Subject: flatbed cutting machine with vibrating knife

Dear all,

We build cutting equipment for upholstery, car-mat, gasket and packaging workshops and sell it through dealers. They want a flatbed machine with a vibrating knife and a conveyor bed. We expect to build 200 a year, priced in the middle of the market.

It should cut 1,600 x 2,500 mm in one setting, in soft sheet and roll goods up to 20 mm thick, and mark the pieces with a pen over the same area. It should travel at 1.2 m/s and hold a one-metre outline within 0.5 mm. Rolls must advance without anyone lifting the material, and small cut pieces must stay put. Users change heads, so it must take our tools with a 40 mm round shank, up to 3 kg.

The bed should stand 750 to 950 mm above the floor and carry a 1,000 N stack set down on less than a square metre. Floor space is 3.2 x 4.4 m, with the operator's screen in any working position. Mass may be 1,500 kg. The workshop gives 380 V three-phase, 11 kW, and air at 6 bar. Dealers fit their own screen, with VESA 100 holes. The air is full of fibre and dust.

People stand beside the machine while it runs. It must stop before the blade reaches a hand or arm left on the bed. Emergency stops should follow IEC 60204-1. Dealers' fitters level and service it with hand tools.

We have CNC lathes and mills, a press brake, laser, welding, painting and assembly. Regular suppliers do castings, mouldings, extrusions, gears, heat treatment, grinding, plating, rubber, springs and circuit boards.

Regards,
Product management

---

**What the bed, the floor and the hand ask for**

The knife needs more than 1,600 x 2,500 mm of travel, so I take 1,650 x 2,700 mm. Three loads size the machine: accelerating the gantry (about 105 kg with its head, an estimate), dragging the loaded belt, and 1,000 N on the bed. The stroke works the knife itself hardest.

**Which part moves, and what holds the material**

| Choice | Taken | Alternative | Why it loses |
|---|---|---|---|
| Long axis | Gantry over a still bed | Bed under a fixed bridge | 2 x 2.5 = 5.0 m of floor; 4.4 m is allowed |
| Gantry drive | Motor and rack on each side | One side only | 864 N x 0.9585 m = 828 N m of skew on the guides |
| Belt feed | Gantry grips the felt and pulls it | Driven roller | Another motor, and belt slip that nothing measures |
| Hold-down | Eight switched suction zones | One chamber | With half the bed covered, the other 2.8 m² leaks |
| Beam | Aluminium extrusion | Steel tube | A plain 120 x 100 x 6 box, 2.28 m long, weighs 45 kg in steel, 15 kg in aluminium |

Pulling by the gantry has a price: nothing is cut while the belt advances.

**Four axes and their motors**

| Axis | Available | What that covers |
|---|---|---|
| Gantry, 2 x 750 W | 2 x 2.4 N m x 3 / 0.015 m x 0.9 = 864 N | 8.2 m/s² for 105 kg |
| Head, 400 W | 1.27 x 3 / 0.015 x 0.9 = 229 N | 11 m/s² for about 20 kg |
| Lift, 100 W with brake | 0.32 x 2π / 0.005 x 0.9 = 362 N | up to 80 N of weight, 25 N of presser spring |
| Blade angle, 100 W | 0.32 x 3 x 0.9 = 0.86 N m | An assumed 100 N x 3.15 mm = 0.32 N m |

A 3:1 belt stage drives each 20-tooth, module 1.5 pinion. At 1.2 m/s the motors turn at 2,290 rpm. Without the belt stage the two gantry motors would give only 320 N.

Each gantry pinion overhangs two 6002 bearings. The nearer one carries 460 N x 53.2 / 33 = 742 N from the tooth force at rated torque.

With 20 kg at mid-span, the plain-box beam sags 196 x 1,784³ / (48 x 69,000 x 3.87 million) = 0.09 mm. Under half the gantry, a steel side beam, 75 x 150 x 6 mm on legs 1,620 mm apart, adds 515 x 1,620³ / (48 x 210,000 x 7.3 million) = 0.03 mm.

**A blade that vibrates and steers**

An 80 W motor turns a crank of 0.5 mm throw at 18,000 rpm. The blade therefore sees 0.0005 x 1,885² = 1,777 m/s². With about 55 g on the blade bar, some 100 N passes through its swivel bearings. A disc spring preloads them with 210 N, so they stay closed.

The barrel turns with the blade, while the crank housing above it is held still by a fork. The motor lead therefore never winds up. At its lowest the blade tip goes 1 to 2 mm into the 4 mm felt and stays 2 mm off the deck. Its 25 mm edge then cuts 22 mm of material.

**Felt, suction and feed**

Each zone has 3 mm skins, 40 mm apart, on ribs. Bending between jacks 799 mm apart under 1,000 N is 1,000 x 799³ / (48 x 70,000 x 2.35 million) = 0.06 mm. The steel cross beam below, 60 x 120 x 5 mm, adds 1,000 x 1,760³ / (48 x 210,000 x 3.09 million) = 0.18 mm, at 440,000 x 60 / 3.09 million = 8.5 N/mm². Hollow jack screws level each zone from above.

A 7.5 kW side-channel blower draws through one manifold, with a relief valve at 0.3 bar. For feeding, two 32 mm cylinders pinch the felt's edges with 480 N each. At a friction of 0.3 they pull 290 N, against an estimated drag of 160 N. A rubber-faced bar holds the material down meanwhile.

**Pieces and how they are made**

At 200 a year I use no press tools. Two extrusion dies are worthwhile, because each profile runs to 456 m a year.

| Pieces | Material | Process and its demand |
|---|---|---|
| Frame, manifold | S235 | Sawn sections, welded; rail pads ground afterwards |
| Covers, doors | DC01, mostly 1.5 mm | Laser and brake; end corners rolled, with reliefs beside flanges |
| Deck zones | 5052 sheet, 6063 bar | Bonded face down on a surface plate, so no weld warps them |
| Beam, chain trough | 6063-T6 | Extruded; the beam's rail and rack seats milled in one set-up |
| Saddles, carriage, lift, tool holder | 6061-T6 | Milled from plate |
| Pinion shafts | 42CrMo4 | Turned, hobbed, hardened, ground |
| Barrel, yoke, connecting rod | 7075-T6 | Turned or milled |
| Blade bar | C45 | Turned, hardened, ground |
| Presser cap | Brass C360 | Turned and polished |

Guides, racks, belts, servos, ball screw, bearings, cylinders, blower, felt and blades are bought.

**Keeping fibre and leads out of the way**

Pleated bellows cover the beam. A dust band covers each side channel, all but a 19 mm and an 18 mm slot for the gantry's foot, and rides over the saddle on acetal shoes. One cable chain runs along the left side, a second behind the beam. The tighter bends at 75 mm, over ten times its thickest lead of 7 mm. Two hoses let the blower shake on its rubber mounts.

**Seeing a hand**

Light beams cross ahead of and behind the gantry, 30, 135 and 183 mm above the felt. The blade's edge runs 94 mm behind the front ones. Allowing 30 ms for the relays uses 36 mm, so the gantry must brake within 58 mm: 105 x 1.2² / (2 x 0.058) = 1,300 N on average. Driven, the motors peak at 2,580 N; merely shorted, their braking fades with speed. So the amplifiers brake the gantry under power, in 2 x 0.058 / 1.2 = 0.10 s, and a delayed safety relay drops the contactors after 0.2 s, a category 1 stop in IEC 60204-1. This must be tested, with the controller's reaction. Should the braking fail, the gantry runs on for 1.2 x (0.03 + 0.2) = 0.28 m before the contactors drop, and then until its shorted motors stop it, which must be tested too.

**Building and servicing it**

The frame is welded and levelled first, then takes rails, racks, blower and deck. Saddles, electrical bay and lower covers follow, then rollers, felt and trim. Beam, head, feed clamp, screen arm and knife go on last. The zones are levelled earlier, before the felt covers their jack screws.

Felt tension is set by screws at all four roller ends, with 24 mm of travel each; the rear ones are reached through the trim. The filter sits behind a hatch. The blade's set screw is reached through a hole in the presser cap.

**Check against the brief**

| Target | Verdict |
|---|---|
| Cutting area | Met: 1,650 x 2,700 mm |
| 20 mm material | Met: 22 mm |
| Pen over the same area | Missed: it stands 107 mm beside the knife, so both reach only 1,543 mm of width. The head's travel must grow to 1,600 + 107 = 1,707 mm. Its bellows, cable chain and end stops have to be worked out for that, and it may take longer rails |
| 1.2 m/s | Met by calculation: 2,290 rpm, where the gantry motors' 750 W / 2.4 N m gives a rated 2,980 rpm |
| 0.5 mm on a metre | To be tested; the pinion teeth are thinned by 0.08 mm for backlash |
| Roll feed, small pieces held | To be tested on real materials |
| 40 mm tools, 3 kg | Met: the socket's bore is 40 mm, and even with 29 N more for the tool the lift needs 80 + 25 + 29 = 134 N of its 362 N. The index pin sits in the knife's own 5 mm collar and drops into a hole in the socket, so other tools find a flat rim. Fixed in the socket instead, 23.5 mm off the axis, it would hold up any tool with a wide collar |
| Bed height | Met: 860 mm |
| 1,000 N stack | Met by calculation: the bed sinks 0.06 + 0.18 = 0.24 mm, and the blade reaches at least 1 mm into the felt; the cross beam bears 8.5 of its 235 N/mm² |
| Floor space | Met without the light curtains: 2.90 x 3.95 m through the screen's whole swing, with the doors shut and without the supply cable. To be worked out with them, and with the screen moved outside them, as it now reaches over a corner of the bed: 0.30 m of width and 0.45 m of length are left |
| 1,500 kg | About 1,250 kg estimated; to be weighed |
| 380 V, 11 kW | Missed with everything at full load: blower, servos and 24 V supply are rated at 10.1 kW together, but that is output, and at about 90% efficiency they draw 11.2 kW. Before release the controller must limit what runs at once, or the blower must shrink; input to be measured |
| 6 bar air, VESA 100 | Met: the grips reach their 480 N at 6 bar, and the screen's stand has four holes in a 100 mm square |
| Fibre and dust | To be tested |
| Hand or arm on the bed | Missed for a hand lying lower than 27 mm or reaching in from the side; otherwise to be tested |
| IEC 60204-1 | To be assessed; three stop buttons have the axes braked, then drop the contactors |
| Hand-tool service | To be tested with a dealer's fitter |
| Middle price | Not costed |

Three weak spots remain at the beams. They are single lines, so a hand held in the air between them goes unseen. So does one that reaches in from the side, between the front and rear beams. The knife motor's end is only 3 mm behind the front beams, so it can touch a raised arm before the gantry stops. Light curtains fine enough to see a hand must therefore stand round the whole bed, outside the gantry's path and, at the ends, just above the passing material, and stop the machine; they also catch the arm behind a hand that lies low. Their distance has to be worked out from the tested stopping time, from the 0.28 m of a failed braking with the run on shorted motors after it and, at the ends, from how far a hand gets in under them before its arm is seen, and costs floor space.

The model that follows has neither the curtains, nor the moved screen, nor the head's longer travel, nor the limit on its power yet. All four hold up its release to dealers, and until the curtains and the braking are proved, nobody may stand beside a running machine.

design.py (build123d, millimetres) builds the pieces and their assembly, and ends with product, the parts list, where each made piece names the folder of its shop programs. Its other words: bodies: what moves as one, the first standing still; joins: how the copies of a body hold; joints: a tree, each at 0 in the pose drawn; stops: copies that meet at the end of a range; loops: pins that close a linkage; couples: gears, screws, belts and cables; springs: their two ends; cables: drawn only; order: each copy with the way it comes from, and how far; show: about six seconds of the product at work; slings: cloth or cord fast to two bodies; carries: the load of its use; yearly: how many are made in a year; spec: the ratings, loads, sizes and flows of such a product; drives: what moves each axis; tools: tool points with their payload. Part 1 of 8:

FILE: design.py
import math
from collections import namedtuple

from build123d import *


RIGHT, LEFT, BACK, FRONT, UP, DOWN = (1, 0, 0), (-1, 0, 0), (0, 1, 0), (0, -1, 0), (0, 0, 1), (0, 0, -1)
CUT = Mode.SUBTRACT
SIDES = (1, -1)
TIGHT, SNUG = 0.01, 0.005  # interference of bearing rings, bushes and pins; of miniature and thin-ring bearings

# ---------------------------------------------------------------- covers
WIDTH, LENGTH, CORNER_R = 2180, 3740, 80
SHEET, BEND_R = 1.5, 3
BEND = SHEET + BEND_R
SIDE_X, END_Y, SEAM_Y = WIDTH / 2, LENGTH / 2, 1620
RECESS = 20  # the dark panels lie this far behind the white and green ones
SKIRT_Z, SKIRT_LOW, SKIRT_KNEE, SKIRT_SHOULDER = 65, 215, 1010, 1440
SKIRT_KNEE_R, SKIRT_SHOULDER_R = 80, 30
TRIM_TOP, TRIM_LIP, TRIM_FOOT, TRIM_BEND_R = 850, 31, 70, 5
NOTCH_Z, NOTCH_SILL, NOTCH_MOUTH = 700, 880, 905
CAP_T = 3
COVER_STAY_T, PANEL_RIB, DOOR_PLAY, LATCH_PLAY, DOOR_STAY_R = 5, 30, 1.5, 1, 300
DUST_X, DUST_W, DUST_T, DUST_Y = 971, 140, 1.5, 1778
DUST_STRETCH, BAND_BAR = 18, (120, 24, 12)  # drawn out by 0.5 %, the belting pulls with 560 N and sags 5 mm at most
WAY_GUARD_L, WAY_GUARD_T = 3320, 2  # leaves a slot of 19 mm for the gantry's foot
DOOR_W, DOOR_GAP, DOOR_FLANGE, DOOR_PIVOT = 810, 2, 24, 12
VENTS_X, VENT_R, VENT_SLOT = (250, 560), 53, 3.5
LATCH_X, LATCH_Z = 34, 320

# ---------------------------------------------------------------- frame
FRAME_IN, FRAME_W, FRAME_L = 880, 75, 3690  # inner face, width and length of the long tubes
FRAME_X, FRAME_OUT = FRAME_IN + FRAME_W / 2, FRAME_IN + FRAME_W
BASE_Z = SKIRT_Z + SHEET
BASE_TOP = BASE_Z + FRAME_W
GIRDER_Z, GIRDER_TOP = 580, 730
BASE_TUBE, GIRDER_TUBE, CROSS_TUBE, TIE_TUBE = (FRAME_W, 75, 4), (FRAME_W, 150, 6), (60, 120, 5), (50, 75, 5)  # wide, high, wall
END_TUBE, OUTRIGGER_TUBE, MANIFOLD_TUBE, BEARER_BAR = (40, 70, 5), (80, 40, 5), (100, 100, 5), (60, 20)
LEGS_Y, TIES_Y, CROSS_Y = (-SEAM_Y, 0, SEAM_Y), (-1820, -1650, 0, 1820), (-1634, -835, 0, 835, 1634)
OUTRIGGERS_Y, OUTRIGGER_L, OUTRIGGER_TOP = (-SEAM_Y, -SEAM_Y / 2, 0, SEAM_Y / 2, SEAM_Y), 110, 642
COVER_SCREW_X, COVER_SCREW_Y = 1034, 22
FOOT_PLATE_T = 20
WHITE_TOP, TRIM_Z = GIRDER_Z + SHEET, OUTRIGGER_TOP + SHEET
BAY_T, BAY_W, BAY_Y, BAY_SCREW_X, BAY_END_FLANGE = 2, 1700, -1622, 400, 28
BAY_TOP = GIRDER_Z - END_TUBE[1]
DOOR_Z, DOOR_TOP = BASE_TOP + BAY_T, BAY_TOP - BAY_T
DOOR_WASHER = 1.6
DOOR_H = DOOR_TOP - DOOR_Z - 2 * DOOR_WASHER - DOOR_PLAY
PIVOT_X, PIVOT_Y = DOOR_W - DOOR_GAP - DOOR_PIVOT, DOOR_PIVOT - END_Y
DOOR_SWING = 2 * math.degrees(math.atan2(DOOR_PIVOT + DOOR_GAP, DOOR_PIVOT))
MULLION_TUBE, MAGNET_T = (30, 20, 2), 10
CAM_Z, CAM_SQUARE = -SHEET - MAGNET_T - MULLION_TUBE[1] - LATCH_PLAY, 6

# ---------------------------------------------------------------- conveyor and vacuum deck
FELT_W, FELT_T, FELT_TOP = 1740, 4, 860
ROLLER_D, ROLLER_WALL, ROLLER_L, ROLLER_Y, ROLLER_FLANGE_D = 150, 4, 1744, 1760, 175
DECK_TOP = FELT_TOP - FELT_T
ROLLER_Z = DECK_TOP - ROLLER_D / 2
PILLOW_H, PILLOW_BOLTS, PILLOW_FOOT, PILLOW_SLOT = 43, 121, 17, (21, 17)  # UCP206
PAD_T = ROLLER_Z - PILLOW_H - GIRDER_TOP
ROLLER_TAKE_UP = 24  # each roller end is drawn outward by its own screw: 93 mm of felt in all, 1.2 % of the loop
DRAW_X, DRAW_Z, DRAW_LUG_T, DRAW_BLOCK, PAD_GUIDES, PAD_WEB = 978, 702, 10, (30, 20, 30), 42, 56
IDLER_D, IDLER_Y, IDLER_Z, IDLER_BRACKET_T, IDLER_EAR = 60, 1420, 606, 6, -49
ZONE_W, ZONE_L, ZONE_GAP, DECK_SKIN, DECK_WEB, DECK_WALL = 850, 835, 1, 3, 40, 6
DECK_Z = DECK_TOP - 2 * DECK_SKIN - DECK_WEB
RIBS, RIB_PITCH = 5, 140
SUCTION_D, SUCTION_PITCH, SUCTION_COUNT = 4, (70, 40), (12, 20)
MANIFOLD_L, VALVE_X, BRANCH_D = 2660, 110, 50
SEAL_D, SEAL_T, SPIGOT_Z, RELIEF_Y = 80, 3, (-12, 10), 700  # a rubber lip under each zone grips the valve's spigot, and slides on it as the zone is levelled
DECK_LIFT, DECK_JACK_D, DECK_JACK_L = 6, 12, 40
CROSS_TOP = DECK_Z - DECK_LIFT
MANIFOLD_Z = CROSS_TOP - CROSS_TUBE[1] - MANIFOLD_TUBE[1] / 2
PIPE_D, PIPE_WALL, PIPE_X, PIPE_Y, PIPE_Z, ELBOW_SEAT = 63, 3, 1022, 250, 635, 32
BEARER_TOP, MOUNT_H = BASE_Z + BEARER_BAR[1], 30
BLOWER_X, PORT_Y, PORT_Z, FILTER_L = 350, 76, 75, 300
INLET_Y, INLET_END = 1480, 730  # the blower stands by the rear panel's slots, its filter behind the hatch
BLOWER_Y, BLOWER_Z = INLET_Y + PORT_Y, BEARER_TOP + MOUNT_H
DUCT_Z = BLOWER_Z + PORT_Z
FILTER_D, FILTER_Z, SILENCER_L, SILENCER_OUT, SILENCER_SPOUT = 170, (-70, 130), 310, 250, 105
HOSE_L, HOSE_WALL, HOSE_LAP, HOSE_CLIP_W, EXHAUST_STUB_L = 150, 4, 35, 12, 50
HATCH_AT, HATCH, HATCH_LAP = (440, 375), (400, 240), 20
BLOWER_FEET = [(x, s * 160) for x in (-60, -300) for s in SIDES]

# ---------------------------------------------------------------- guides and rack drives
Guide = namedtuple("Guide", "width height pitch screw seat block_w block_l block_h holes")
HG20 = Guide(20, 17.5, 60, 5, 9, 44, 77.5, 30, (36, 32))  # HGR20 rail with HGH20CA block
MG15 = Guide(15, 10, 40, 3, 5.5, 32, 58.8, 16, (25, 25))  # MGN15 rail with MGN15H block
Y_RAIL_L, X_RAIL_L, Z_RAIL_L = 3180, 1960, 150
RAIL_X, PAD_L, RAIL_PAD_W, RAIL_PAD_BAR, PAD_GRIND = 910, 3190, 25, 30, 0.3  # the seat is ground, being too long for the mill
RAIL_Z = GIRDER_TOP + RAIL_PAD_BAR - PAD_GRIND
RACK_PAD_W, RACK_PAD_T = 30, 8
MODULE, PINION_TEETH, BACKLASH = 1.5, 20, 0.08  # straight teeth
PINION_R = MODULE * PINION_TEETH / 2
RACK_SIDE, RACK_HOLE, RACK_PITCH, Y_RACK_L, X_RACK_L = 20, -10.5, 125, 2940, 1800
RACK_X = 958.5  # pitch line
SMALL_TEETH, LARGE_TEETH = 20, 60  # every belt stage is 3:1
DRIVE_CENTRES, DRIVE_PULLEY_W, DRIVE_PULLEY_Z = 107.8, 22, 51  # belt 425-5M-15
Y_TEETH, Y_CENTRES = (24, 72), 108.2  # belt 470-5M-15; 24 teeth leave 3.7 mm over the keyway of a 19 mm shaft
TAKE_UP = 3  # the X and Y motors slide so far to tension their belts
CARTRIDGE_D, CARTRIDGE_BOLTS, CARTRIDGE_BEARINGS = 42, 53, (2, 35)
KEY_Z, KEY_L, KEY_W = 61, 16, 5  # DIN 6885
Servo = namedtuple("Servo", "flange pilot bolts screw lug shaft reach length")
SERVO_750 = Servo(80, 70, 90, 6, 8, 19, 35, 120)
SERVO_400 = Servo(60, 50, 70, 5, 7, 14, 30, 110)
SERVO_100 = Servo(40, 30, 46, 4, 5, 8, 25, 80)
SERVO_BRAKED = SERVO_100._replace(length=110)

# ---------------------------------------------------------------- limits and end stops
# Unbraked and still driven, the gantry brings 55 J to each buffer and the head 17 J. With the buffers fully squeezed, blocks and pinions are still on rails and racks.
Buffer = namedtuple("Buffer", "d length stud")
Y_BUFFER, X_BUFFER = Buffer(40, 60, 8), Buffer(25, 40, 6)
Y_STOP_X, Y_STOP_FOOT, Y_STOP_T, Y_BUFFER_Z = (888, 982), 65, 12, 812  # met 38 mm past the range
X_RUN_ON, X_BUFFER_Y, X_BUFFER_Z, X_STOP, STRIKER = 25, 118, 13, (30, 44, 24), (15, 38, 28)
DOG_X, DOG_W, DOG_T = (-4, 116), 10, 4

# ---------------------------------------------------------------- gantry: y from the bellows' face, z from the beam's underside
GANTRY_Y, GANTRY_Z, Y_RANGE = -1185, 940, (-270, 2430)
BEAM_L, BEAM_FRONT, BEAM_BACK, BEAM_H, BEAM_WALL = 2280, 45, 165, 100, 6  # section
FOOT_Y, BEAM_END = (BEAM_FRONT + BEAM_BACK) / 2, BEAM_L / 2
FRONT_RAIL_Z, TOP_RAIL_Y, X_RACK_Y, X_RACK_Z = 35, 62, 144.5, 106
RAIL_SHOULDER, SEAT_STOCK, DOWEL_D, DOWEL_L = 3, 1, 6, 16
SADDLE_X, SADDLE_L, PLATE_T, Y_BLOCKS = (-24, 146), 320, 20, 112  # x from the rail
SADDLE_Z = RAIL_Z + HG20.block_h
MOTOR_SINK, MOTOR_ANGLE, SADDLE_PORT = 10, 70, (132, -75)
CHEEK_T, CHEEK_L = 12, BEAM_BACK - BEAM_FRONT
CHEEK_H = GANTRY_Z - SADDLE_Z - PLATE_T
CHEEKS_X = (SADDLE_X[0] + CHEEK_T / 2, SADDLE_X[1] - CHEEK_T / 2)
FOOT_COVER_H = 84
GUARD_X, GUARD_Y, GUARD_H, GUARD_POSTS = (2, 125), (-61, 127), 35, [(30, 70), (113, -49)]  # over each Y belt
SHOE_X, SHOE_T, SHOE_H, SHOE_BEVEL = (-22, 126), 16, 40, 2
Y_SENSOR, X_SENSOR, Z_SENSOR, SENSOR_L, SENSOR_GAP = (24, -66), (10, 92), (-50, 162), 70, 1  # each is passed by steel, and is sure to 1.6 mm
END_PLATE_Y, END_PLATE_Z, END_PLATE_T = (-150, 450), (-8, 145), 12
END_MIDDLE = sum(END_PLATE_Y) / 2
EYE_TUBE, EYE_ARM_L, EYE_ARM_Y, EYE_ARM_Z, EYES_Z = (18, 106, 4), 145, 292.5, 67, (36, -12)
EYE_Y = 352
EYE_CARRIER_T, EYE_BODY = 3, ((-25, 6), 14, 4)  # flat, side-looking sensors, wired on a strip that slides into the arm
LOW_BEAM_H = 30  # above the felt: over the thickest material, and under the raised grip feet and press pad
EYE_BAR_T, EYE_BAR_H, EYE_BAR_GAP, EYE_BAR_R, EYE_BAR_RIM = 10, 18, 5, 8, 10  # carries the low beams' eyes; no finger fits between it and the trim
EYE_BAR_X, EYE_BAR_Z = RAIL_X + SADDLE_X[1] + EYE_BAR_T / 2, TRIM_TOP + EYE_BAR_GAP
LOW_EYE_Z = FELT_TOP + LOW_BEAM_H - EYE_BAR_Z
EYE_HOLE_D, EYE_BAR_PLAY, TIE_HOLE_D, TIE_HOLES_Y = 7, 0.2, 4.5, (-230, -130, 35, 130, 230)
END_CABLE_HOLE = (222, 100)
BELLOWS_Y, BELLOWS_Z, PLEATS, PLEAT_FLANK, CLOTH_T = (1, 191), (-5, 151), 42, 23.5, 1.5
TROUGH_Y, TROUGH_Z, TROUGH_FLOOR = (251, 368), (54, 120), 6
TROUGH_PORT = (1095, 305)
CLAMP_X, GRIP_X, CLAMP_Y, CLAMP_STROKE, CLAMP_BODY, CLAMP_ROD = 800, 863, 317, 40, 64, 16
PRESS_TUBE, PRESS_L, PRESS_PAD_T, ANVIL_X, ANVIL_T, GRIP_FOOT = (40, 20, 3), 1690, 3, 891, 4, 25
PRESS_GAP, FELT_SQUEEZE = 37, 1  # the cylinders stall on the felt before their stroke ends
PRESS_GUIDE_X, PRESS_ROD_D, PRESS_ROD_L, PRESS_REGULATOR_X = 730, 16, 72, -620
GRIP_GUIDE_W, GRIP_GUIDE_Z = 50, (-125, -100)  # from the trough's underside
PRESS_Z = FELT_TOP + PRESS_GAP - GANTRY_Z
PRESS_TOP = PRESS_Z + PRESS_PAD_T + PRESS_TUBE[1]
PRESS_TRAVEL, GRIP_TRAVEL = PRESS_GAP + FELT_SQUEEZE, GANTRY_Z + PRESS_TOP - GRIP_FOOT - FELT_TOP + FELT_SQUEEZE

# ---------------------------------------------------------------- cable chains
CHAIN_W, CHAIN_H, CHAIN_WALL, CHAIN_PIN, END_LINK, CAMBER_LINKS = 76, 38, 2, 8, 45, 6
X_CHAIN_START, X_CHAIN_Y = 85, 318
Y_CHAIN_X, Y_CHAIN_START = -1160, 225
CHAIN_TRAY_Y, CHAIN_TRAY_Z, CHAIN_TRAY_W, CHAIN_TRAY_H, CHAIN_TRAY_T = (20, 1820), 400, 110, 40, 2
GUSSETS_Y, CABLE_PORT = (40, 570, 1100), (120, 480)
CHAIN_BRACKET_Y, CHAIN_BRACKET_Z, CHAIN_BRACKET_T, CHAIN_END_Y = 100, -295, 2.5, 340

# ---------------------------------------------------------------- head: x from its middle
HEAD_X, HEAD_W, HEAD_TOP, X_RANGE = -820, 200, 354, (0, 1650)
HEAD_IN = HEAD_W / 2 - SHEET
CARRIAGE_T, X_BLOCKS = 15, 58
TOP_PLATE_Z = BEAM_H + HG20.block_h
X_PINION = (-48, X_RACK_Y - PINION_R)
X_RACK_X = HEAD_X + X_PINION[0] + sum(X_RANGE) / 2
PILLAR_H, MOTOR_PLATE_T = 55, 6
HEAD_ARM_Y, HEAD_ARM_Z = 372, 292
HOOD_Y, HOOD_Z, HOOD_CROWN, HOOD_R, HOOD_STEP = -63, 158, 334, 30, -14
KNIFE_PLUG = (70, 310)
HEAD_LID_AT, HEAD_LID, HEAD_LID_LAP = (103, 248), (136, 150), 16  # opens on the head board, the plugs and the X belt while the chain stays on
KNIFE_X, KNIFE_Y, Z_RANGE = -30, -105, (-82, 0)  # at the bottom the blade works 1 to 2 mm deep in the felt

# ---------------------------------------------------------------- lift and tool socket: x from the knife
Z_RAILS_X, Z_RAIL_Z, Z_BLOCK_Z, SCREW_Y, SCREW_LEAD = 35, 70, 108, -31, 5
SLIDE_W, SLIDE_Y, SLIDE_Z = 106, (-46, -MG15.block_h), (55, 125)
BRACKET_W, BRACKET_Y, BRACKET_Z, BEARING_CAP_T = 44, -53, (146, 210), 3
COUPLING_Z = 171
Z_STOP_AT, Z_STOP_L, Z_UNDERRUN = (-32, -35), 16, 1.5  # hard stops 3 above and 1.5 below the range, where the blade is still 0.5 off the deck
FLAG_T, FLAG_W, NUT_L = 2, 12, 30
HOLDER_W, HOLDER_EAR = 68, 10
SOCKET_BEARINGS = (55, 115)  # 6809
C_CENTRES, C_ANGLE, C_PULLEY_Z, C_PULLEY_W, C_MOTOR_Z = 95.6, 43, 127, 16, 151  # belt 315-3M-10
C_MOTOR = (C_CENTRES * math.cos(math.radians(C_ANGLE)), KNIFE_Y + C_CENTRES * math.sin(math.radians(C_ANGLE)))
INDEX_Z, SUPPORT_ROD = 90, (-28, 36)
PEN_X, PEN_Y, POINTER_Y, PEN_STROKE, PEN_HOLDER_Z = 107, -80, -50, 75, (18, 33)

# ---------------------------------------------------------------- oscillating knife: about its own axis
THROW, ROD_L, ROD_T, CRANK_Z = 0.5, 25, 6, 200
WRIST_Z = CRANK_Z - math.sqrt(ROD_L ** 2 - THROW ** 2)
CASE_W, CASE_Z, FORK_T = 50, (165, 220), 2
RETAINER_GAP = 0.3  # fork plate and motor spacer stand off the housing, so that their screws clamp the outer rings
MAIN_BEARING_Z, OUTER_BEARING_Z, CRANK_ROOM_D = (-12.5, -4.5), 3.5, 23  # along the crank, which runs in a bearing each side of the rod
KNIFE_COUPLING_Z, KNIFE_MOTOR_Z, KNIFE_MOTOR_W, KNIFE_PILOT = (-39, -17), -42, 39, 20  # a jaw coupling keeps the crank's load off the motor's bearings
BARREL_BEARINGS, BARREL_NUT_Z = (CASE_Z[0], CASE_Z[0] + 7), (CASE_Z[0] + 14, CASE_Z[0] + 19)  # a matched pair, back to back
SWIVEL_BEARINGS, DISC_SPRING_Z = (150, 157), (162, 162.45)
ROD_SLOT, WRIST_D = (24, 8, 196), 4  # length, width and top of the rod's way through the housing; wrist pin
DRIVER_BOX_Y, DRIVER_BOX_H, DRIVER_BOX_FLOOR, LID_T = (-75, 25), 28, 3, 2
BAR_D, BAR_Z, BUSHES_Z, KEY_PIN_Z = 8, (26, 167), (40, 104), 94
BLADE_L, BLADE_W, BLADE_T, BLADE_EDGE = 38, 6.3, 0.63, 25  # the edge stands 23 mm above the felt at its lowest: it cuts material to 22 mm
BLADE_TOP, BLADE_SCREW_Z = THROW + BLADE_L, 32
PRESSER_TRAVEL, PRESSER_SCREW_Z, SPRING_Z = 24, 57.5, (75, 112)
PRESSER_BUSHES = (40, 65)  # guided over 35 mm
PRESSER_NOSE = [(14, 0), (22, 1.5), (30, 16)]  # (diameter, z): a sole dished by 20 degrees, which rides up a sheet's edge, then the taper
SPRING_D, SPRING_WIRE, SPRING_FREE, SPRING_COILS = 28, 1.5, 45, 3.5  # presses with 6 to 25 N
LOCK_Z, SOCKET_TOP = 150, 157
INDEX_PIN = (-23.5, 0, SOCKET_TOP - 3)  # in the knife's collar: the knife seats only with its edge toward +X, and other tools find a flat rim

# ---------------------------------------------------------------- monitor post
POST_AT, ARM_ANGLE, ARM_L, ARM_Z = (1160, -1520), 11, 340, 176
POST_TUBE, SLEEVE, POST_Z = (55, 40, 3), 6, (209, 785)
POST_CABLE_Z, POST_PLATE_T, WALL_PLATE_T, ARM_SWING = 113, 12, 8, 90
TRAY_X, TRAY_Y, TRAY_Z, TRAY_T = (-330, 130), (-205, 27), 874, 4  # from the monitor stand's foot
STAND_AT, STAND_W, STAND_H, STAND_T = (1260, -1790), 160, 280, 3
CONSOLE_W, CONSOLE_L, CONSOLE_H = 228, 160, 48
STAND_PORTS_Z = (18, 131)  # the monitor's lead passes here
MONITOR_W, MONITOR_H, MONITOR_T, MONITOR_Z, VESA = 476, 276, 40, 211, 100

# ---------------------------------------------------------------- electrics: (x, z) on the bay's back wall; air: (along, up) on the machine's side
DRIVES_AT = [(-760 + 70 * k, 390) for k in range(5)]
CONTROLLER_AT, COMPUTER_AT, VALVE_BOARD_AT, FAN_AT, DIN_AT = (-250, 420), (130, 400), (-250, 270), (560, 225), (525, 410)
LOW_DIN_AT, DIN_L, LOW_DIN_L = (250, 225), 560, 360
UPPER_ROW = {"Terminal strip": [340], "Branch breaker": [431], "Power supply": [490], "Safety relay": [565], "Contactor": [600, 646], "Overload trip": [692], "Breaker": [752]}
LOWER_ROW = {"Fuse block": [130, 200], "Beam relay": [260], "Blower relay": [300], "Contactor": [370]}
DIN_SPOTS = {name: [(x, z) for units, (_, z) in ((UPPER_ROW, DIN_AT), (LOWER_ROW, LOW_DIN_AT)) for x in units.get(name, [])] for name in UPPER_ROW | LOWER_ROW}
DOOR_EARTH, VENT_MAT, FAN_GUARD_T = (760, 200), (130, 8), 2
BAY_PORTS = [(-620, 205), (-60, 205), (720, 205)]
VALVE_BOARD, HEAD_BOARD, BOARD_T, BOARD_MARGIN, STANDOFF_H = (150, 80), (70, 56), 1.6, 5, 8
VALVE_OUTPUTS, VALVE_INPUTS, VALVE_SUPPLY = [(54 - 12 * k, -30) for k in range(10)], (0, 30), (52, 30)  # sockets, from the board's middle
HEAD_SOCKETS = {"bay": (0, -20), "knife": (22, -3), "pointer": (-26, -3), "x sensor": (-15, 21), "z sensor": (0, 21), "c sensor": (15, 21)}
GROMMET_D, SMALL_GROMMET_D, EARTH_AT, EARTH_WASHER_T = 56, 22, (320, 335), 0.6
CLINCH = {3: (4.2, 6.3, 1.5), 4: (5.4, 7.9, 2), 5: (6.4, 8.7, 2)}  # shank, body and height of the self-clinching nuts
WASHER = {4: (9, 4.3, 0.8), 6: (12, 6.4, 1.6), 12: (30, 13, 6)}  # ISO 7089; M12: DIN 7349
REAR_FITTINGS, REAR_STOP_AT = {"Mains gland": (-720, 205), "Main switch": (-720, 460)}, (975, 775)
PANEL_HOLE, GLAND_HOLE = 22.5, 25.5  # IEC 60947-5-1; M25 gland
REGULATOR_AT, AIR_VALVES_AT, DUMP_VALVE_AT = (380, 190), (920, 160), (620, 170)

# ---------------------------------------------------------------- turned pieces: (diameter, from, to) outside, then inside
Turned = namedtuple("Turned", "outside inside chamfer", defaults=([], 0.5))
ROLLER_DISC = Turned([(ROLLER_D - 2 * ROLLER_WALL - 0.3, -12, 0), (ROLLER_FLANGE_D, 0, 8)], [(32.1, -12, 8)], 1)
ROLLER_STUB = Turned([(32, -14, 8), (39, 8, 26.5), (29.98, 26.5, 68)], [], 1)
HINGE_PIN = Turned([(6, -10, -7.8), (5, -7.8, -7), (6, -7, 0), (10, 0, 3)], [], 0.3)
WELD_BUSH = Turned([(12, 0, RECESS - SHEET)], [(5, 0, RECESS - SHEET)], 0.3)
DECK_POST = Turned([(22, 0, DECK_WEB)], [(DECK_JACK_D, 0, DECK_WEB)], 0.3)
SHOULDER_SCREW = Turned([(8, -13, 0), (10, 0, PAD_T + 0.2), (16, PAD_T + 0.2, PAD_T + 7.2)], [], 0.3)  # ISO 7379
CARTRIDGE = Turned([(41.97, 0, 20), (64, 20, 28), (41.97, 28, 48)], [(27, 0, 2), (32 - TIGHT, 2, 44), (33.7, 44, 45.3), (32 - TIGHT, 45.3, 48)])
PINION_SHAFT = Turned([(2 * (PINION_R + MODULE), -25, -3), (19, -3, 2), (15 + TIGHT, 2, 72)], [(6, 58, 72)])
BEARING_SPACER = Turned([(19, 11, 35)], [(15.2, 11, 35)], 0.3)
PULLEY_SPACER = Turned([(19, 44, DRIVE_PULLEY_Z)], [(15.2, 44, DRIVE_PULLEY_Z)], 0.3)
PULLEY_WASHER = Turned([(22, 0, 5)], [(6.6, 0, 5)], 0.3)
MOTOR_PILLAR = Turned([(14, 0, PILLAR_H)], [(6.6, 0, PILLAR_H)], 0.3)
SOCKET = Turned([(45 + TIGHT, 47, 143), (56, 143, SOCKET_TOP)], [(40, 47, SOCKET_TOP)])  # takes 40 mm tools; M45 x 1 at its lower end
SOCKET_SPACER = Turned([(49, 62, 115)], [(45.2, 62, 115)], 0.3)
SOCKET_RING = Turned([(49, 122, C_PULLEY_Z)], [(45.2, 122, C_PULLEY_Z)], 0.3)
SOCKET_NUT = Turned([(53, 47, 52), (49, 52, 55)], [(45, 47, 55)], 0.3)
SUPPORT_PIN = Turned([(5, -9, -2), (3.8, -2, 0), (8, 0, 36), (6, 36, 47)], [], 0.4)
BARREL = Turned([(21.95, BUSHES_Z[0], SPRING_Z[1]), (39.96, SPRING_Z[1], SOCKET_TOP), (53, SOCKET_TOP, 162), (33.5, 162, CASE_Z[0]), (30 + TIGHT, CASE_Z[0], BARREL_NUT_Z[1])],
                [(12, BUSHES_Z[0], BUSHES_Z[1] + 12), (20, BUSHES_Z[1] + 12, BARREL_NUT_Z[1])])  # M30 x 1 at its upper end
BARREL_NUT = Turned([(37, *BARREL_NUT_Z)], [(30, *BARREL_NUT_Z)], 0.3)
BLADE_BAR = Turned([(6.37, BAR_Z[0], BLADE_TOP), (BAR_D, BLADE_TOP, 118), (6, 118, SWIVEL_BEARINGS[0]), (4, SWIVEL_BEARINGS[0], BAR_Z[1])], [], 0.3)  # M4 at its upper end
BLADE_COLLAR = Turned([(11, BAR_Z[0], BLADE_TOP)], [(6.4, BAR_Z[0], BLADE_TOP)], 0.3)  # closes the slit, and backs both edges of the blade
YOKE = Turned([(18, SWIVEL_BEARINGS[0], 180)], [(13 - TIGHT, SWIVEL_BEARINGS[0], 155), (11, 155, SWIVEL_BEARINGS[1]), (13 - TIGHT, SWIVEL_BEARINGS[1], 180)], 0.4)
CRANK = Turned([(5, KNIFE_COUPLING_Z[1] - 7, -16.5), (19.5, -16.5, MAIN_BEARING_Z[0]), (10 + SNUG, MAIN_BEARING_Z[0], OUTER_BEARING_Z), (3.98, OUTER_BEARING_Z, 8.5)], [], 0.3)
CRANK_COVER = Turned([(CRANK_ROOM_D - 0.02, 4, CASE_W / 2), (40, CASE_W / 2, 28)], [], 0.3)
PRESSER_CAP = Turned([(30, 0, SPRING_Z[0])], [(12, 0, BUSHES_Z[0] - PRESSER_TRAVEL), (23, BUSHES_Z[0] - PRESSER_TRAVEL, PRESSER_BUSHES[0]), (24, PRESSER_BUSHES[0], SPRING_Z[0])], 0.3)


# ---------------------------------------------------------------- places
def span(size, middle=0):
    return middle - size / 2, middle + size / 2


def facing(way, points):
    """A place at each point, with its z along way."""
    return [Plane(p, x_dir=BACK if abs(way[0]) > 0.9 else RIGHT, z_dir=way).location for p in points]


def corners(x, y, z=0, at=(0, 0)):
    return [(at[0] + i * x / 2, at[1] + j * y / 2, z) for i in SIDES for j in SIDES]


def circle(d, angles, z=0, at=(0, 0)):
    return [(at[0] + d / 2 * math.cos(math.radians(a)), at[1] + d / 2 * math.sin(math.radians(a)), z) for a in angles]


def row(length, pitch):
    """As many places as go into the length, about its middle."""
    count = int((length - 20) // pitch)
    return [(k - count / 2) * pitch for k in range(count + 1)]


def within(frames, places):
    return [frame * place for frame in frames for place in places]


def pinion_turn(along):
    """The turn of a pinion that has rolled so far from its rack's middle gap."""
    return Rot(Z=-90 - math.degrees(along / PINION_R))


HERE, FLIP, ALONG_Y = Location(), Rot(X=180), Rot(Z=90)
BOTH = [HERE, Rot(Z=180)]
DIAGONALS = (45, 135, 225, 315)

GANTRY = Pos(0, GANTRY_Y, GANTRY_Z)
HEAD = GANTRY * Pos(HEAD_X, 0, 0)
LIFT_IN_HEAD, TOOL_IN_LIFT = Pos(KNIFE_X, 0, 0), Pos(0, KNIFE_Y, 0)
LIFT = HEAD * LIFT_IN_HEAD
TOOL, SPINDLE, PEN = LIFT * TOOL_IN_LIFT, LIFT * Pos(0, SCREW_Y, 0), LIFT * Pos(PEN_X, 0, 0)
CRANK_AXIS = facing(BACK, [(0, 0, CRANK_Z)])[0]
FEET = [Pos(0, GANTRY_Y + FOOT_Y, SADDLE_Z) * side * Pos(RAIL_X, 0, 0) for side in BOTH]
GANTRY_ENDS = [GANTRY * Pos(0, END_MIDDLE, 0) * side * Pos(BEAM_END, 0, 0) for side in BOTH]
EYE_ARMS = [Pos(END_PLATE_T + EYE_TUBE[0] / 2, s * EYE_ARM_Y, EYE_ARM_Z) for s in SIDES]
EYE_BARS = [Pos(s * EYE_BAR_X, GANTRY_Y + END_MIDDLE, EYE_BAR_Z) for s in SIDES]
CHEEKS = [Pos(x, 0, PLATE_T) for x in CHEEKS_X]
OUTER_CHEEKS = within(FEET, CHEEKS[1:])
FOOT_COVERS = [Pos(sum(SADDLE_X) / 2, 0, PLATE_T + CHEEK_H - FOOT_COVER_H / 2 - 1) * side * facing(FRONT, [(0, -CHEEK_L / 2, 0)])[0] for side in BOTH]
GIRDER, BASE_RAIL = Pos(FRAME_X, 0, (GIRDER_Z + GIRDER_TOP) / 2), Pos(FRAME_X, 0, (BASE_Z + BASE_TOP) / 2)
RAIL_PAD, RACK_PAD = Pos(RAIL_X, 0, GIRDER_TOP), Pos(FRAME_OUT - RACK_PAD_W / 2, 0, GIRDER_TOP)
END_RAIL = Pos(0, (END_TUBE[0] - FRAME_L) / 2, GIRDER_Z - END_TUBE[1] / 2)
TIES = [Pos(0, y, (BASE_Z + BASE_TOP) / 2) for y in TIES_Y]
CROSS_BEAMS = [Pos(0, y, CROSS_TOP - CROSS_TUBE[1] / 2) for y in CROSS_Y]
MANIFOLD = Pos(0, 0, MANIFOLD_Z)
ZONES_Y = [(k - 1.5) * ZONE_L for k in range(4)]
ZONES = within(BOTH, [Pos(ZONE_W / 2, y, DECK_Z) for y in ZONES_Y])
VALVES = within(BOTH, [Pos(VALVE_X, y, MANIFOLD_Z) for y in ZONES_Y])
RELIEF_VALVE = Pos(VALVE_X, RELIEF_Y, MANIFOLD_Z)
BLOWER = Pos(BLOWER_X, BLOWER_Y, BLOWER_Z)
EXHAUST_X = BLOWER_X + SILENCER_OUT
HOSES = facing(RIGHT, [(BLOWER_X + FILTER_L - HOSE_LAP, INLET_Y, DUCT_Z)]) + facing(BACK, [(EXHAUST_X, BLOWER_Y + PORT_Y + SILENCER_SPOUT - HOSE_LAP, DUCT_Z)])
EXHAUST = facing(FRONT, [(EXHAUST_X, END_Y - SHEET, DUCT_Z)])[0]
PIPE_CLIP = Pos(FRAME_X, INLET_Y, BASE_TOP)
HATCH_SEAT = facing(BACK, [(HATCH_AT[0], END_Y, HATCH_AT[1])])[0]
ROLLERS = [Pos(0, s * -ROLLER_Y, ROLLER_Z) for s in SIDES]
ROLLER_ENDS = within(ROLLERS, within(BOTH, facing(RIGHT, [(ROLLER_L / 2, 0, 0)])))
PILLOWS = within(ROLLERS, within(BOTH, [Pos(FRAME_X, 0, 0)]))
IDLERS = [Pos(0, s * -IDLER_Y, IDLER_Z) for s in SIDES]
IDLER_BRACKETS = within(IDLERS, within(BOTH, [Pos(FRAME_IN, 0, 0)]))
Y_RAIL = Pos(RAIL_X, 0, RAIL_Z) * ALONG_Y
X_RAILS = [*facing(FRONT, [(0, BEAM_FRONT, FRONT_RAIL_Z)]), Pos(0, TOP_RAIL_Y, BEAM_H)]
Z_RAILS = [Plane((s * Z_RAILS_X, 0, Z_RAIL_Z), x_dir=UP, z_dir=FRONT).location for s in SIDES]
Y_STOPS = [Pos(RAIL_X, s * SEAM_Y, GIRDER_TOP) for s in SIDES]
X_STOPS = [Pos(HEAD_X + end, X_BUFFER_Y, BEAM_H) * side * Pos(HEAD_IN + X_RUN_ON + X_BUFFER.length, 0, 0) for end, side in zip(X_RANGE, BOTH[::-1])]
STRIKERS = [Pos(s * (HEAD_IN - STRIKER[0] / 2), X_BUFFER_Y, TOP_PLATE_Z) for s in SIDES]
Y_DOGS = [Pos(RAIL_X + Y_SENSOR[0], GANTRY_Y + FOOT_Y + Y_SENSOR[1] + end, GIRDER_TOP + RACK_PAD_T) * Rot(Z=a) for end, a in zip(Y_RANGE, (-90, 90))]
X_DOGS = [Pos(HEAD_X + X_SENSOR[0] + end, X_SENSOR[1], BEAM_H) * side for end, side in zip(X_RANGE, BOTH[::-1])]
SHOES = [Pos(0, s * (SADDLE_L - SHOE_T) / 2, PLATE_T) for s in SIDES]
CHEEK_DOWELS = [Pos(0, -22, 0), Pos(0, 22, 0), Pos(0, 35, CHEEK_H)]
Y_BLOCK_SEATS = [Pos(0, s * Y_BLOCKS, -HG20.block_h) * ALONG_Y for s in SIDES]
X_BLOCK_SEATS = within(X_RAILS, [Pos(s * X_BLOCKS, 0, 0) for s in SIDES])
Z_BLOCK_SEATS = within(Z_RAILS, [Pos(Z_BLOCK_Z - Z_RAIL_Z, 0, 0)])
Y_RACK, X_RACK = Pos(RACK_X, 0, GIRDER_TOP + RACK_PAD_T) * Rot(Z=-90), Pos(X_RACK_X, X_RACK_Y, X_RACK_Z) * Rot(Z=180)
Y_CARTRIDGE, X_CARTRIDGE = Pos(RACK_X + PINION_R - RAIL_X, 0, -CARTRIDGE.outside[1][2]), Pos(*X_PINION, TOP_PLATE_Z)
CARTRIDGES = [*within(FEET, [Y_CARTRIDGE]), HEAD * X_CARTRIDGE]
PINIONS = [*(c * Rot(Z=-90) * pinion_turn(s * -(GANTRY_Y + FOOT_Y)) for c, s in zip(CARTRIDGES, SIDES)), CARTRIDGES[2] * Rot(Z=180) * pinion_turn(X_RACK_X - HEAD_X - X_PINION[0])]
DRIVE_BELTS = [c * Pos(0, 0, DRIVE_PULLEY_Z) * Rot(Z=angle) for c, angle in zip(CARTRIDGES, (MOTOR_ANGLE, MOTOR_ANGLE, 0))]
Y_MOTOR = Pos(circle(2 * Y_CENTRES, [MOTOR_ANGLE], MOTOR_SINK, (Y_CARTRIDGE.position.X, 0))[0]) * Rot(Z=-90)
MOTOR_PLATE = Pos(X_PINION[0] + DRIVE_CENTRES, X_PINION[1], TOP_PLATE_Z + PLATE_T + PILLAR_H)
X_MOTOR = MOTOR_PLATE * Pos(0, 0, MOTOR_PLATE_T) * Rot(Y=180)
Z_MOTOR, C_SERVO = Pos(0, SCREW_Y, BRACKET_Z[1]) * FLIP, Pos(*C_MOTOR, C_MOTOR_Z) * FLIP
Y_PULLEY, X_PULLEY = Y_MOTOR * Pos(0, 0, SERVO_750.reach - DRIVE_PULLEY_W), X_MOTOR * Pos(0, 0, SERVO_400.reach - DRIVE_PULLEY_W)
C_PULLEY = C_SERVO * Pos(0, 0, C_MOTOR_Z - C_PULLEY_Z - C_PULLEY_W)
CLAMPS = [Pos(0, CLAMP_Y, TROUGH_Z[0]) * side * Pos(x, 0, 0) for x in (CLAMP_X, GRIP_X) for side in BOTH]
ANVILS = [Pos(0, CLAMP_Y, TROUGH_Z[0]) * side * Pos(ANVIL_X, 0, 0) for side in BOTH]
PRESS_GUIDES = [Pos(s * PRESS_GUIDE_X, CLAMP_Y, TROUGH_Z[0]) for s in SIDES]
PRESS_REGULATOR = Pos(PRESS_REGULATOR_X, CLAMP_Y, TROUGH_Z[0])
CHAIN_TRAY = Pos(Y_CHAIN_X, 0, CHAIN_TRAY_Z)
TROUGH_PORTS = [Pos(s * TROUGH_PORT[0], TROUGH_PORT[1], TROUGH_Z[0] + TROUGH_FLOOR) for s in SIDES]
DOORS = [Pos(s * PIVOT_X, PIVOT_Y, DOOR_Z + DOOR_WASHER) for s in SIDES]
DOOR_PINS = within(DOORS, [Pos(0, 0, SHEET + DOOR_WASHER), Pos(0, 0, DOOR_H + DOOR_WASHER + DOOR_PLAY + BAY_T)])
LATCH = facing(FRONT, [(LATCH_X, -END_Y, LATCH_Z)])[0]
BAY_WALL = facing(FRONT, [(0, BAY_Y, 0)])[0]
BAY_ENDS = [Pos(0, 0, (DOOR_Z + DOOR_TOP) / 2) * Rot(Y=a) * Pos(BAY_W / 2 - BAY_END_FLANGE, 0, 0) for a in (0, 180)]
HEAD_BOARD_SEAT = facing(BACK, [(-45, CARRIAGE_T, 270)])[0]
Z_SENSOR_SEAT = LIFT_IN_HEAD * facing(BACK, [(Z_SENSOR[0], 0, Z_SENSOR[1])])[0]
WALL_JOINT = Pos(*POST_AT, 0)
ARM = WALL_JOINT * Rot(Z=ARM_ANGLE)
POST = ARM * Pos(0, -ARM_L, 0)
POST_PLATE = Pos(SIDE_X - SHEET, POST_AT[1], 0)
DESK = Pos(*STAND_AT, TRAY_Z)
TOUCH_PANEL = Pos(0, -CONSOLE_L / 2 - 1, CONSOLE_H)
CONSOLE_STOP = facing(LEFT, [(-CONSOLE_W / 2, -40, 22)])[0]
CONSOLE_RESET = facing(LEFT, [(-CONSOLE_W / 2, -110, 22)])[0]
REAR_STOPS = facing(BACK, [(s * REAR_STOP_AT[0], END_Y, REAR_STOP_AT[1]) for s in SIDES])
REAR = {name: Rot(Z=180) * facing(FRONT, [(x, -END_Y, z)])[0] for name, (x, z) in REAR_FITTINGS.items()}
KNIFE_SOCKET = facing(RIGHT, [(HEAD_W / 2, *KNIFE_PLUG)])[0]
HEAD_LID_SEAT = facing(LEFT, [(-HEAD_W / 2, *HEAD_LID_AT)])[0]
EARTHS = {"bay": BAY_WALL * Pos(*EARTH_AT), "rear panel": facing(FRONT, [(-620, END_Y - SHEET, 205)])[0], "frame": Pos(-BAY_SCREW_X, TIES_Y[3], BASE_TOP),
          "gantry": GANTRY * Pos(-1020, 350, TROUGH_Z[0] + TROUGH_FLOOR), "head": HEAD * facing(BACK, [(60, CARRIAGE_T, 235)])[0],
          **{f"{name} door": facing(BACK, [(s * DOOR_EARTH[0], RECESS - END_Y, DOOR_EARTH[1])])[0] for name, s in (("right", 1), ("left", -1))}}
AIR_SEATS = facing(RIGHT, [(SIDE_X, -y, z) for y, z in (REGULATOR_AT, AIR_VALVES_AT, DUMP_VALVE_AT)])


Chain = namedtuple("Chain", "start pitch links bend end_x end_z")
X_CHAIN_Z, Y_CHAIN_Z = TROUGH_Z[0] + TROUGH_FLOOR, CHAIN_TRAY_Z + CHAIN_TRAY_T
X_CHAIN = Chain(GANTRY * Pos(X_CHAIN_START, X_CHAIN_Y, X_CHAIN_Z + CHAIN_H / 2), 62.5, 19, 4,
                HEAD_X + HEAD_W / 2 - END_LINK - X_CHAIN_START, HEAD_ARM_Z + SHEET - X_CHAIN_Z)
Y_CHAIN = Chain(Pos(Y_CHAIN_X, Y_CHAIN_START, Y_CHAIN_Z + CHAIN_H / 2) * ALONG_Y, 90, 21, 4,
                GANTRY_Y + CHAIN_END_Y - Y_CHAIN_START, GANTRY_Z + CHAIN_BRACKET_Z + CHAIN_BRACKET_T - Y_CHAIN_Z)


def link_lengths(chain):
    return [END_LINK, *[chain.pitch] * (chain.links - 2), END_LINK]


def chain_pin(chain, headings):
    """(x, z) of the pin that follows these links."""
    return [sum(length * part(math.radians(a)) for length, a in zip(link_lengths(chain), headings)) for part in (math.cos, math.sin)]


def chain_headings(chain, travel=0):
    """Each link's direction: along the tray, round the bend, and back with a little camber to a level last link."""
    ramp = lambda v: min(max(v, 0), 1)
    flat, slope = travel / 2 / chain.pitch, 0
    for _ in range(40):
        headings = [(180 - slope) * ramp((k - flat) / chain.bend) + slope * ramp((k + 1 - chain.links) / CAMBER_LINKS + 1) for k in range(chain.links)]
        x, z = chain_pin(chain, headings)
        flat += (chain.end_x + travel - x) / 2 / chain.pitch
        slope += math.degrees((chain.end_z - z) / chain.pitch / (chain.links - flat - chain.bend))
    return headings


def chain_links(chain):
    headings = chain_headings(chain)
    return [chain.start * Pos(x, 0, z) * Rot(Y=-a) for k, a in enumerate(headings) for x, z in [chain_pin(chain, headings[:k])]]


def chain_ends(links):
    return [links[0], links[-1] * FLIP]


X_LINKS, Y_LINKS = chain_links(X_CHAIN), chain_links(Y_CHAIN)

# ---------------------------------------------------------------- screws: each seat is the face that the head bears on
# Every screw, set screw and nut on the gantry, the head and the knife is set with medium threadlocker, but for those of the blade, the tool lock and the pen
CAP, BUTTON, HEX, GRUB = "ISO4762", "ISO7380", "ISO4017", "ISO4026"
Thread = namedtuple("Thread", "pitch clearance head key button")
METRIC = {3: Thread(0.5, 3.4, 5.5, 2.5, 5.7), 4: Thread(0.7, 4.5, 7, 3, 7.6), 5: Thread(0.8, 5.5, 8.5, 4, 9.5),
          6: Thread(1, 6.6, 10, 5, 10.5), 8: Thread(1.25, 9, 13, 6, 14), 10: Thread(1.5, 11, 16, 8, 17.5), 12: Thread(1.75, 13.5, 18, 10, 21)}


class Screws(namedtuple("Screws", "standard d length seats")):
    def on(self, *frames):
        """The same screws in each of these frames."""
        return self._replace(seats=within(frames, self.seats))

    def seen_from(self, frame):
        return self.on(frame.inverse())

    def plus(self, more):
        return self._replace(seats=self.seats + more.seats)


def rail_screws(guide, length):
    return Screws(CAP, guide.screw, 20 if guide is HG20 else 12, [Pos(x, 0, guide.seat) for x in row(length, guide.pitch)])


def block_screws(guide, grip, length):
    return Screws(CAP, guide.screw, length, facing(UP, corners(*guide.holes, guide.block_h + grip)))

def rack_screws(length):
    return Screws(CAP, 5, 20, [Pos(x, RACK_HOLE, 13) for x in row(length, RACK_PITCH)])


def servo_screws(servo, length):
    return Screws(CAP, servo.screw, length, facing(DOWN, circle(servo.bolts, DIAGONALS, -servo.lug)))


def chain_screws(links):
    """Two through the fixed end link, then two through the moving one, which lies upside down."""
    return Screws(BUTTON, 5, 8, [end * Pos(END_LINK / 2, s * 20, CHAIN_WALL - CHAIN_H / 2) for end in chain_ends(links) for s in SIDES])


def lug_screws(height):
    """Through the two mounting lugs of a unit in the bay."""
    return Screws(BUTTON, 4, 6, [Pos(0, s * (height / 2 + 7), 2) for s in SIDES])


def board_holes(size):
    return corners(size[0] - 2 * BOARD_MARGIN, size[1] - 2 * BOARD_MARGIN)


def sleeve_screws(way, points):
    return Screws(GRUB, 6, SLEEVE, facing(way, points))


COVER_HOLES_Y = [y + s * COVER_SCREW_Y for y in OUTRIGGERS_Y for s in SIDES]
END_HOLES_X = (-750, -250, 250, 750)
TRIM_SCREWS = Screws(BUTTON, 5, 16, facing(UP, [(COVER_SCREW_X, y, TRIM_Z + SHEET + COVER_STAY_T) for y in COVER_HOLES_Y])).on(*BOTH)
SKIRT_SCREWS = Screws(BUTTON, 5, 8, facing(DOWN, [(COVER_SCREW_X, y, SKIRT_Z) for y in COVER_HOLES_Y] + [(x, TIES_Y[0], SKIRT_Z) for x in END_HOLES_X])).on(*BOTH)
BAND_SCREWS = Screws(BUTTON, 5, 8, facing(UP, [(x, END_RAIL.position.Y, WHITE_TOP + SHEET) for x in END_HOLES_X]))
SKIRT_BUSHES = facing(RIGHT, [(SIDE_X - RECESS, s * y, z) for s in SIDES for y, z in ((-1540, 520), (-1000, 188), (-100, 188))])
PANEL_SCREWS = Screws(BUTTON, 5, 10, [Pos(0, 0, -SHEET) * FLIP]).on(*SKIRT_BUSHES)
DUST_CLAMPS = [Pos(DUST_X, s * DUST_Y, TRIM_TOP + DUST_T) for s in SIDES]
DUST_SCREWS = Screws(BUTTON, 5, 16, [Pos(s * 45, 0, CAP_T) for s in SIDES])
DUST_DRAW_SCREWS = Screws(HEX, 6, 120, facing(BACK, [(s * DUST_X, END_Y, TRIM_TOP - CAP_T - BAND_BAR[2] / 2) for s in SIDES]))
BAY_END_SCREWS = Screws(BUTTON, 5, 10, [seat for s in SIDES for way, y, z in ((UP, TIES_Y[0], DOOR_Z + BAY_T), (UP, TIES_Y[1], DOOR_Z + BAY_T), (DOWN, TIES_Y[0], DOOR_TOP - BAY_T))
                                        for seat in facing(way, [(s * (BAY_W / 2 - 10), y, z)])])
BAY_SCREWS = Screws(BUTTON, 5, 10, [*facing(UP, [(s * BAY_SCREW_X, TIES_Y[0], DOOR_Z) for s in SIDES]),
                                    *facing(DOWN, [(s * BAY_SCREW_X, END_RAIL.position.Y, DOOR_TOP) for s in SIDES])]).plus(BAY_END_SCREWS)
LATCH_SCREWS = Screws(BUTTON, 3, 6, facing(DOWN, [(0, s * 37, -SHEET) for s in SIDES]))
CAM_SCREWS = Screws(BUTTON, 4, 10, facing(DOWN, [(0, 0, CAM_Z - CAP_T)]))
X_CHAIN_SCREWS, Y_CHAIN_SCREWS = chain_screws(X_LINKS), chain_screws(Y_LINKS)
DECK_JACKS = [Pos(p) for p in corners(700, ZONE_L - 36)]
DECK_SCREWS = Screws(CAP, 5, 50, [Pos(0, 0, DECK_JACK_L - DECK_LIFT)]).on(*DECK_JACKS)
PIPE_CLIP_SCREWS = Screws(CAP, 6, 12, [Pos(0, s * 46, 5) for s in SIDES])
HATCH_SCREWS = Screws(BUTTON, 4, 6, facing(UP, corners(HATCH[0] + HATCH_LAP, HATCH[1] + HATCH_LAP, SHEET)))
VALVE_SCREWS = Screws(CAP, 5, 12, facing(RIGHT, [(MANIFOLD_TUBE[0] / 2 + 6 - VALVE_X, s * 45, 0) for s in SIDES]))
PILLOW_SCREWS = Screws(CAP, 12, 30, [Pos(0, s * PILLOW_BOLTS / 2, PILLOW_FOOT - PILLOW_H + WASHER[12][2]) for s in SIDES])
PAD_GUIDE_SEATS = facing(RIGHT, [(FRAME_OUT, s * (ROLLER_Y + ROLLER_TAKE_UP / 2) + i * PAD_GUIDES, DRAW_Z) for s in SIDES for i in SIDES])
DRAW_SCREWS = Screws(HEX, 10, 100, [facing((0, s, 0), [(DRAW_X, s * FRAME_L / 2, DRAW_Z)])[0] for s in SIDES])
INSERT_SCREWS = Screws(GRUB, 5, 5, [Pos(15, 0, ROLLER_STUB.outside[2][0] / 2 + 5)])
IDLER_SCREWS = Screws(CAP, 6, 12, facing(LEFT, [(-IDLER_BRACKET_T, s * 25, 80) for s in SIDES]))
JACK_SCREWS = Screws(HEX, 10, 50, facing(DOWN, [(FRAME_W / 2, 0, GIRDER_Z - IDLER_Z - 50)]))
DOG_SCREWS = Screws(CAP, 4, 10, [Pos(DOG_X[1] - x, 0, DOG_T) for x in (7, 19)])
Y_STOP_SCREWS = {s: Screws(CAP, 10, 20, [Pos(FRAME_X - RAIL_X + i * 15, s * 14, Y_STOP_T) for i in SIDES]) for s in SIDES}
Y_STOP_BOLTS = Y_STOP_SCREWS[1]._replace(seats=[stop * seat for s, stop in zip(SIDES, Y_STOPS) for seat in Y_STOP_SCREWS[s].seats])
X_STOP_SCREWS = Screws(CAP, 6, 30, [Pos(X_STOP[0] / 2, s * 13, 17) for s in SIDES])
STRIKER_SCREWS = Screws(CAP, 6, 30, [Pos(0, s * 10, PLATE_T) for s in SIDES])
SHOE_SCREWS = Screws(CAP, 5, 40, [Pos(x, 0, 30) for x in (-12, 12, 110)])
Y_BUFFER_SEATS = {s: facing((0, -s, 0), [(0, -s * Y_STOP_T, Y_BUFFER_Z - GIRDER_TOP)])[0] for s in SIDES}
X_BUFFER_SEAT = facing(LEFT, [(0, 0, X_BUFFER_Z)])[0]
SADDLE_SCREWS = block_screws(HG20, PLATE_T, 25).on(*Y_BLOCK_SEATS)
Y_MOTOR_SCREWS = servo_screws(SERVO_750, 25).on(Y_MOTOR)
Y_MOTOR_WASHERS = within(within(FEET, [Y_MOTOR]), facing(UP, circle(SERVO_750.bolts, DIAGONALS, PLATE_T - MOTOR_SINK)))
GUARD_SCREWS = Screws(BUTTON, 4, 8, [Pos(*at, PLATE_T + GUARD_H + SHEET) for at in GUARD_POSTS])
CHEEK_SCREWS = Screws(CAP, 6, 35, facing(DOWN, [(0, y, -PLATE_T) for y in (-45, 0, 45)]))
BEAM_SCREWS = Screws(CAP, 6, 20, facing(UP, [(0, y, CHEEK_H + BEAM_WALL) for y in (-23, 0, 23)]))
FOOT_COVER_SCREWS = Screws(BUTTON, 4, 8, [Pos(s * (CHEEKS_X[1] - CHEEKS_X[0]) / 2, 0, SHEET) for s in SIDES])
Y_CARTRIDGE_SCREWS = Screws(CAP, 5, 20, facing(DOWN, circle(CARTRIDGE_BOLTS, DIAGONALS, CARTRIDGE.outside[1][1])))
X_CARTRIDGE_SCREWS = Screws(CAP, 5, 20, facing(UP, circle(CARTRIDGE_BOLTS, DIAGONALS, CARTRIDGE.outside[1][2])))
PULLEY_SCREWS = Screws(BUTTON, 6, 16, [Pos(0, 0, DRIVE_PULLEY_Z + DRIVE_PULLEY_W + PULLEY_WASHER.outside[0][2])])
END_PLATE_SCREWS = Screws(CAP, 8, 30, facing(RIGHT, [(END_PLATE_T, y, z) for y, z, _ in corners(CHEEK_L - 18, BEAM_H - 18, at=(FOOT_Y, BEAM_H / 2))]))
TROUGH_SCREWS = Screws(CAP, 5, 25, facing(RIGHT, [(END_PLATE_T, y, z) for y in (TROUGH_Y[0] + 5, TROUGH_Y[1] - 5) for z in (TROUGH_Z[0] + 5, TROUGH_Z[1] - 5)]))
EYE_ARM_SCREWS = Screws(BUTTON, 4, 20, facing(LEFT, [(0, s * 235, z) for s in SIDES for z in (36, 60, 84, 108)]))
END_BUSHES = facing(RIGHT, [(END_PLATE_T, s * 187, z) for s in SIDES for z in (14, 130)])
END_COVER_SCREWS = Screws(BUTTON, 5, 20, [Pos(0, 0, -END_PLATE_T) * FLIP]).on(*END_BUSHES)
EYES = facing(LEFT, [(END_PLATE_T, s * EYE_Y, EYE_ARM_Z + z) for s in SIDES for z in EYES_Z])
EYE_X = END_PLATE_T + EYE_TUBE[2] + EYE_CARRIER_T
EYE_CARRIERS = [Pos(EYE_X - EYE_CARRIER_T / 2, 0, 0) * side for side in BOTH]
EYE_SEATS = [Plane((EYE_X, s * EYE_Y, EYE_ARM_Z + z), x_dir=(0, s, 0), z_dir=RIGHT).location for s in SIDES for z in EYES_Z]
EYE_SCREWS = Screws(BUTTON, 3, 6, [Pos(x, 0, EYE_BODY[2] - 0.5) for x in (-10, -19)])
LOW_EYE_SEATS = [Plane((EYE_BAR_T / 2, s * EYE_Y, LOW_EYE_Z), x_dir=(0, s, 0), z_dir=RIGHT).location for s in SIDES]
LOW_EYES = within([bar * side for bar, side in zip(EYE_BARS, BOTH)], LOW_EYE_SEATS)
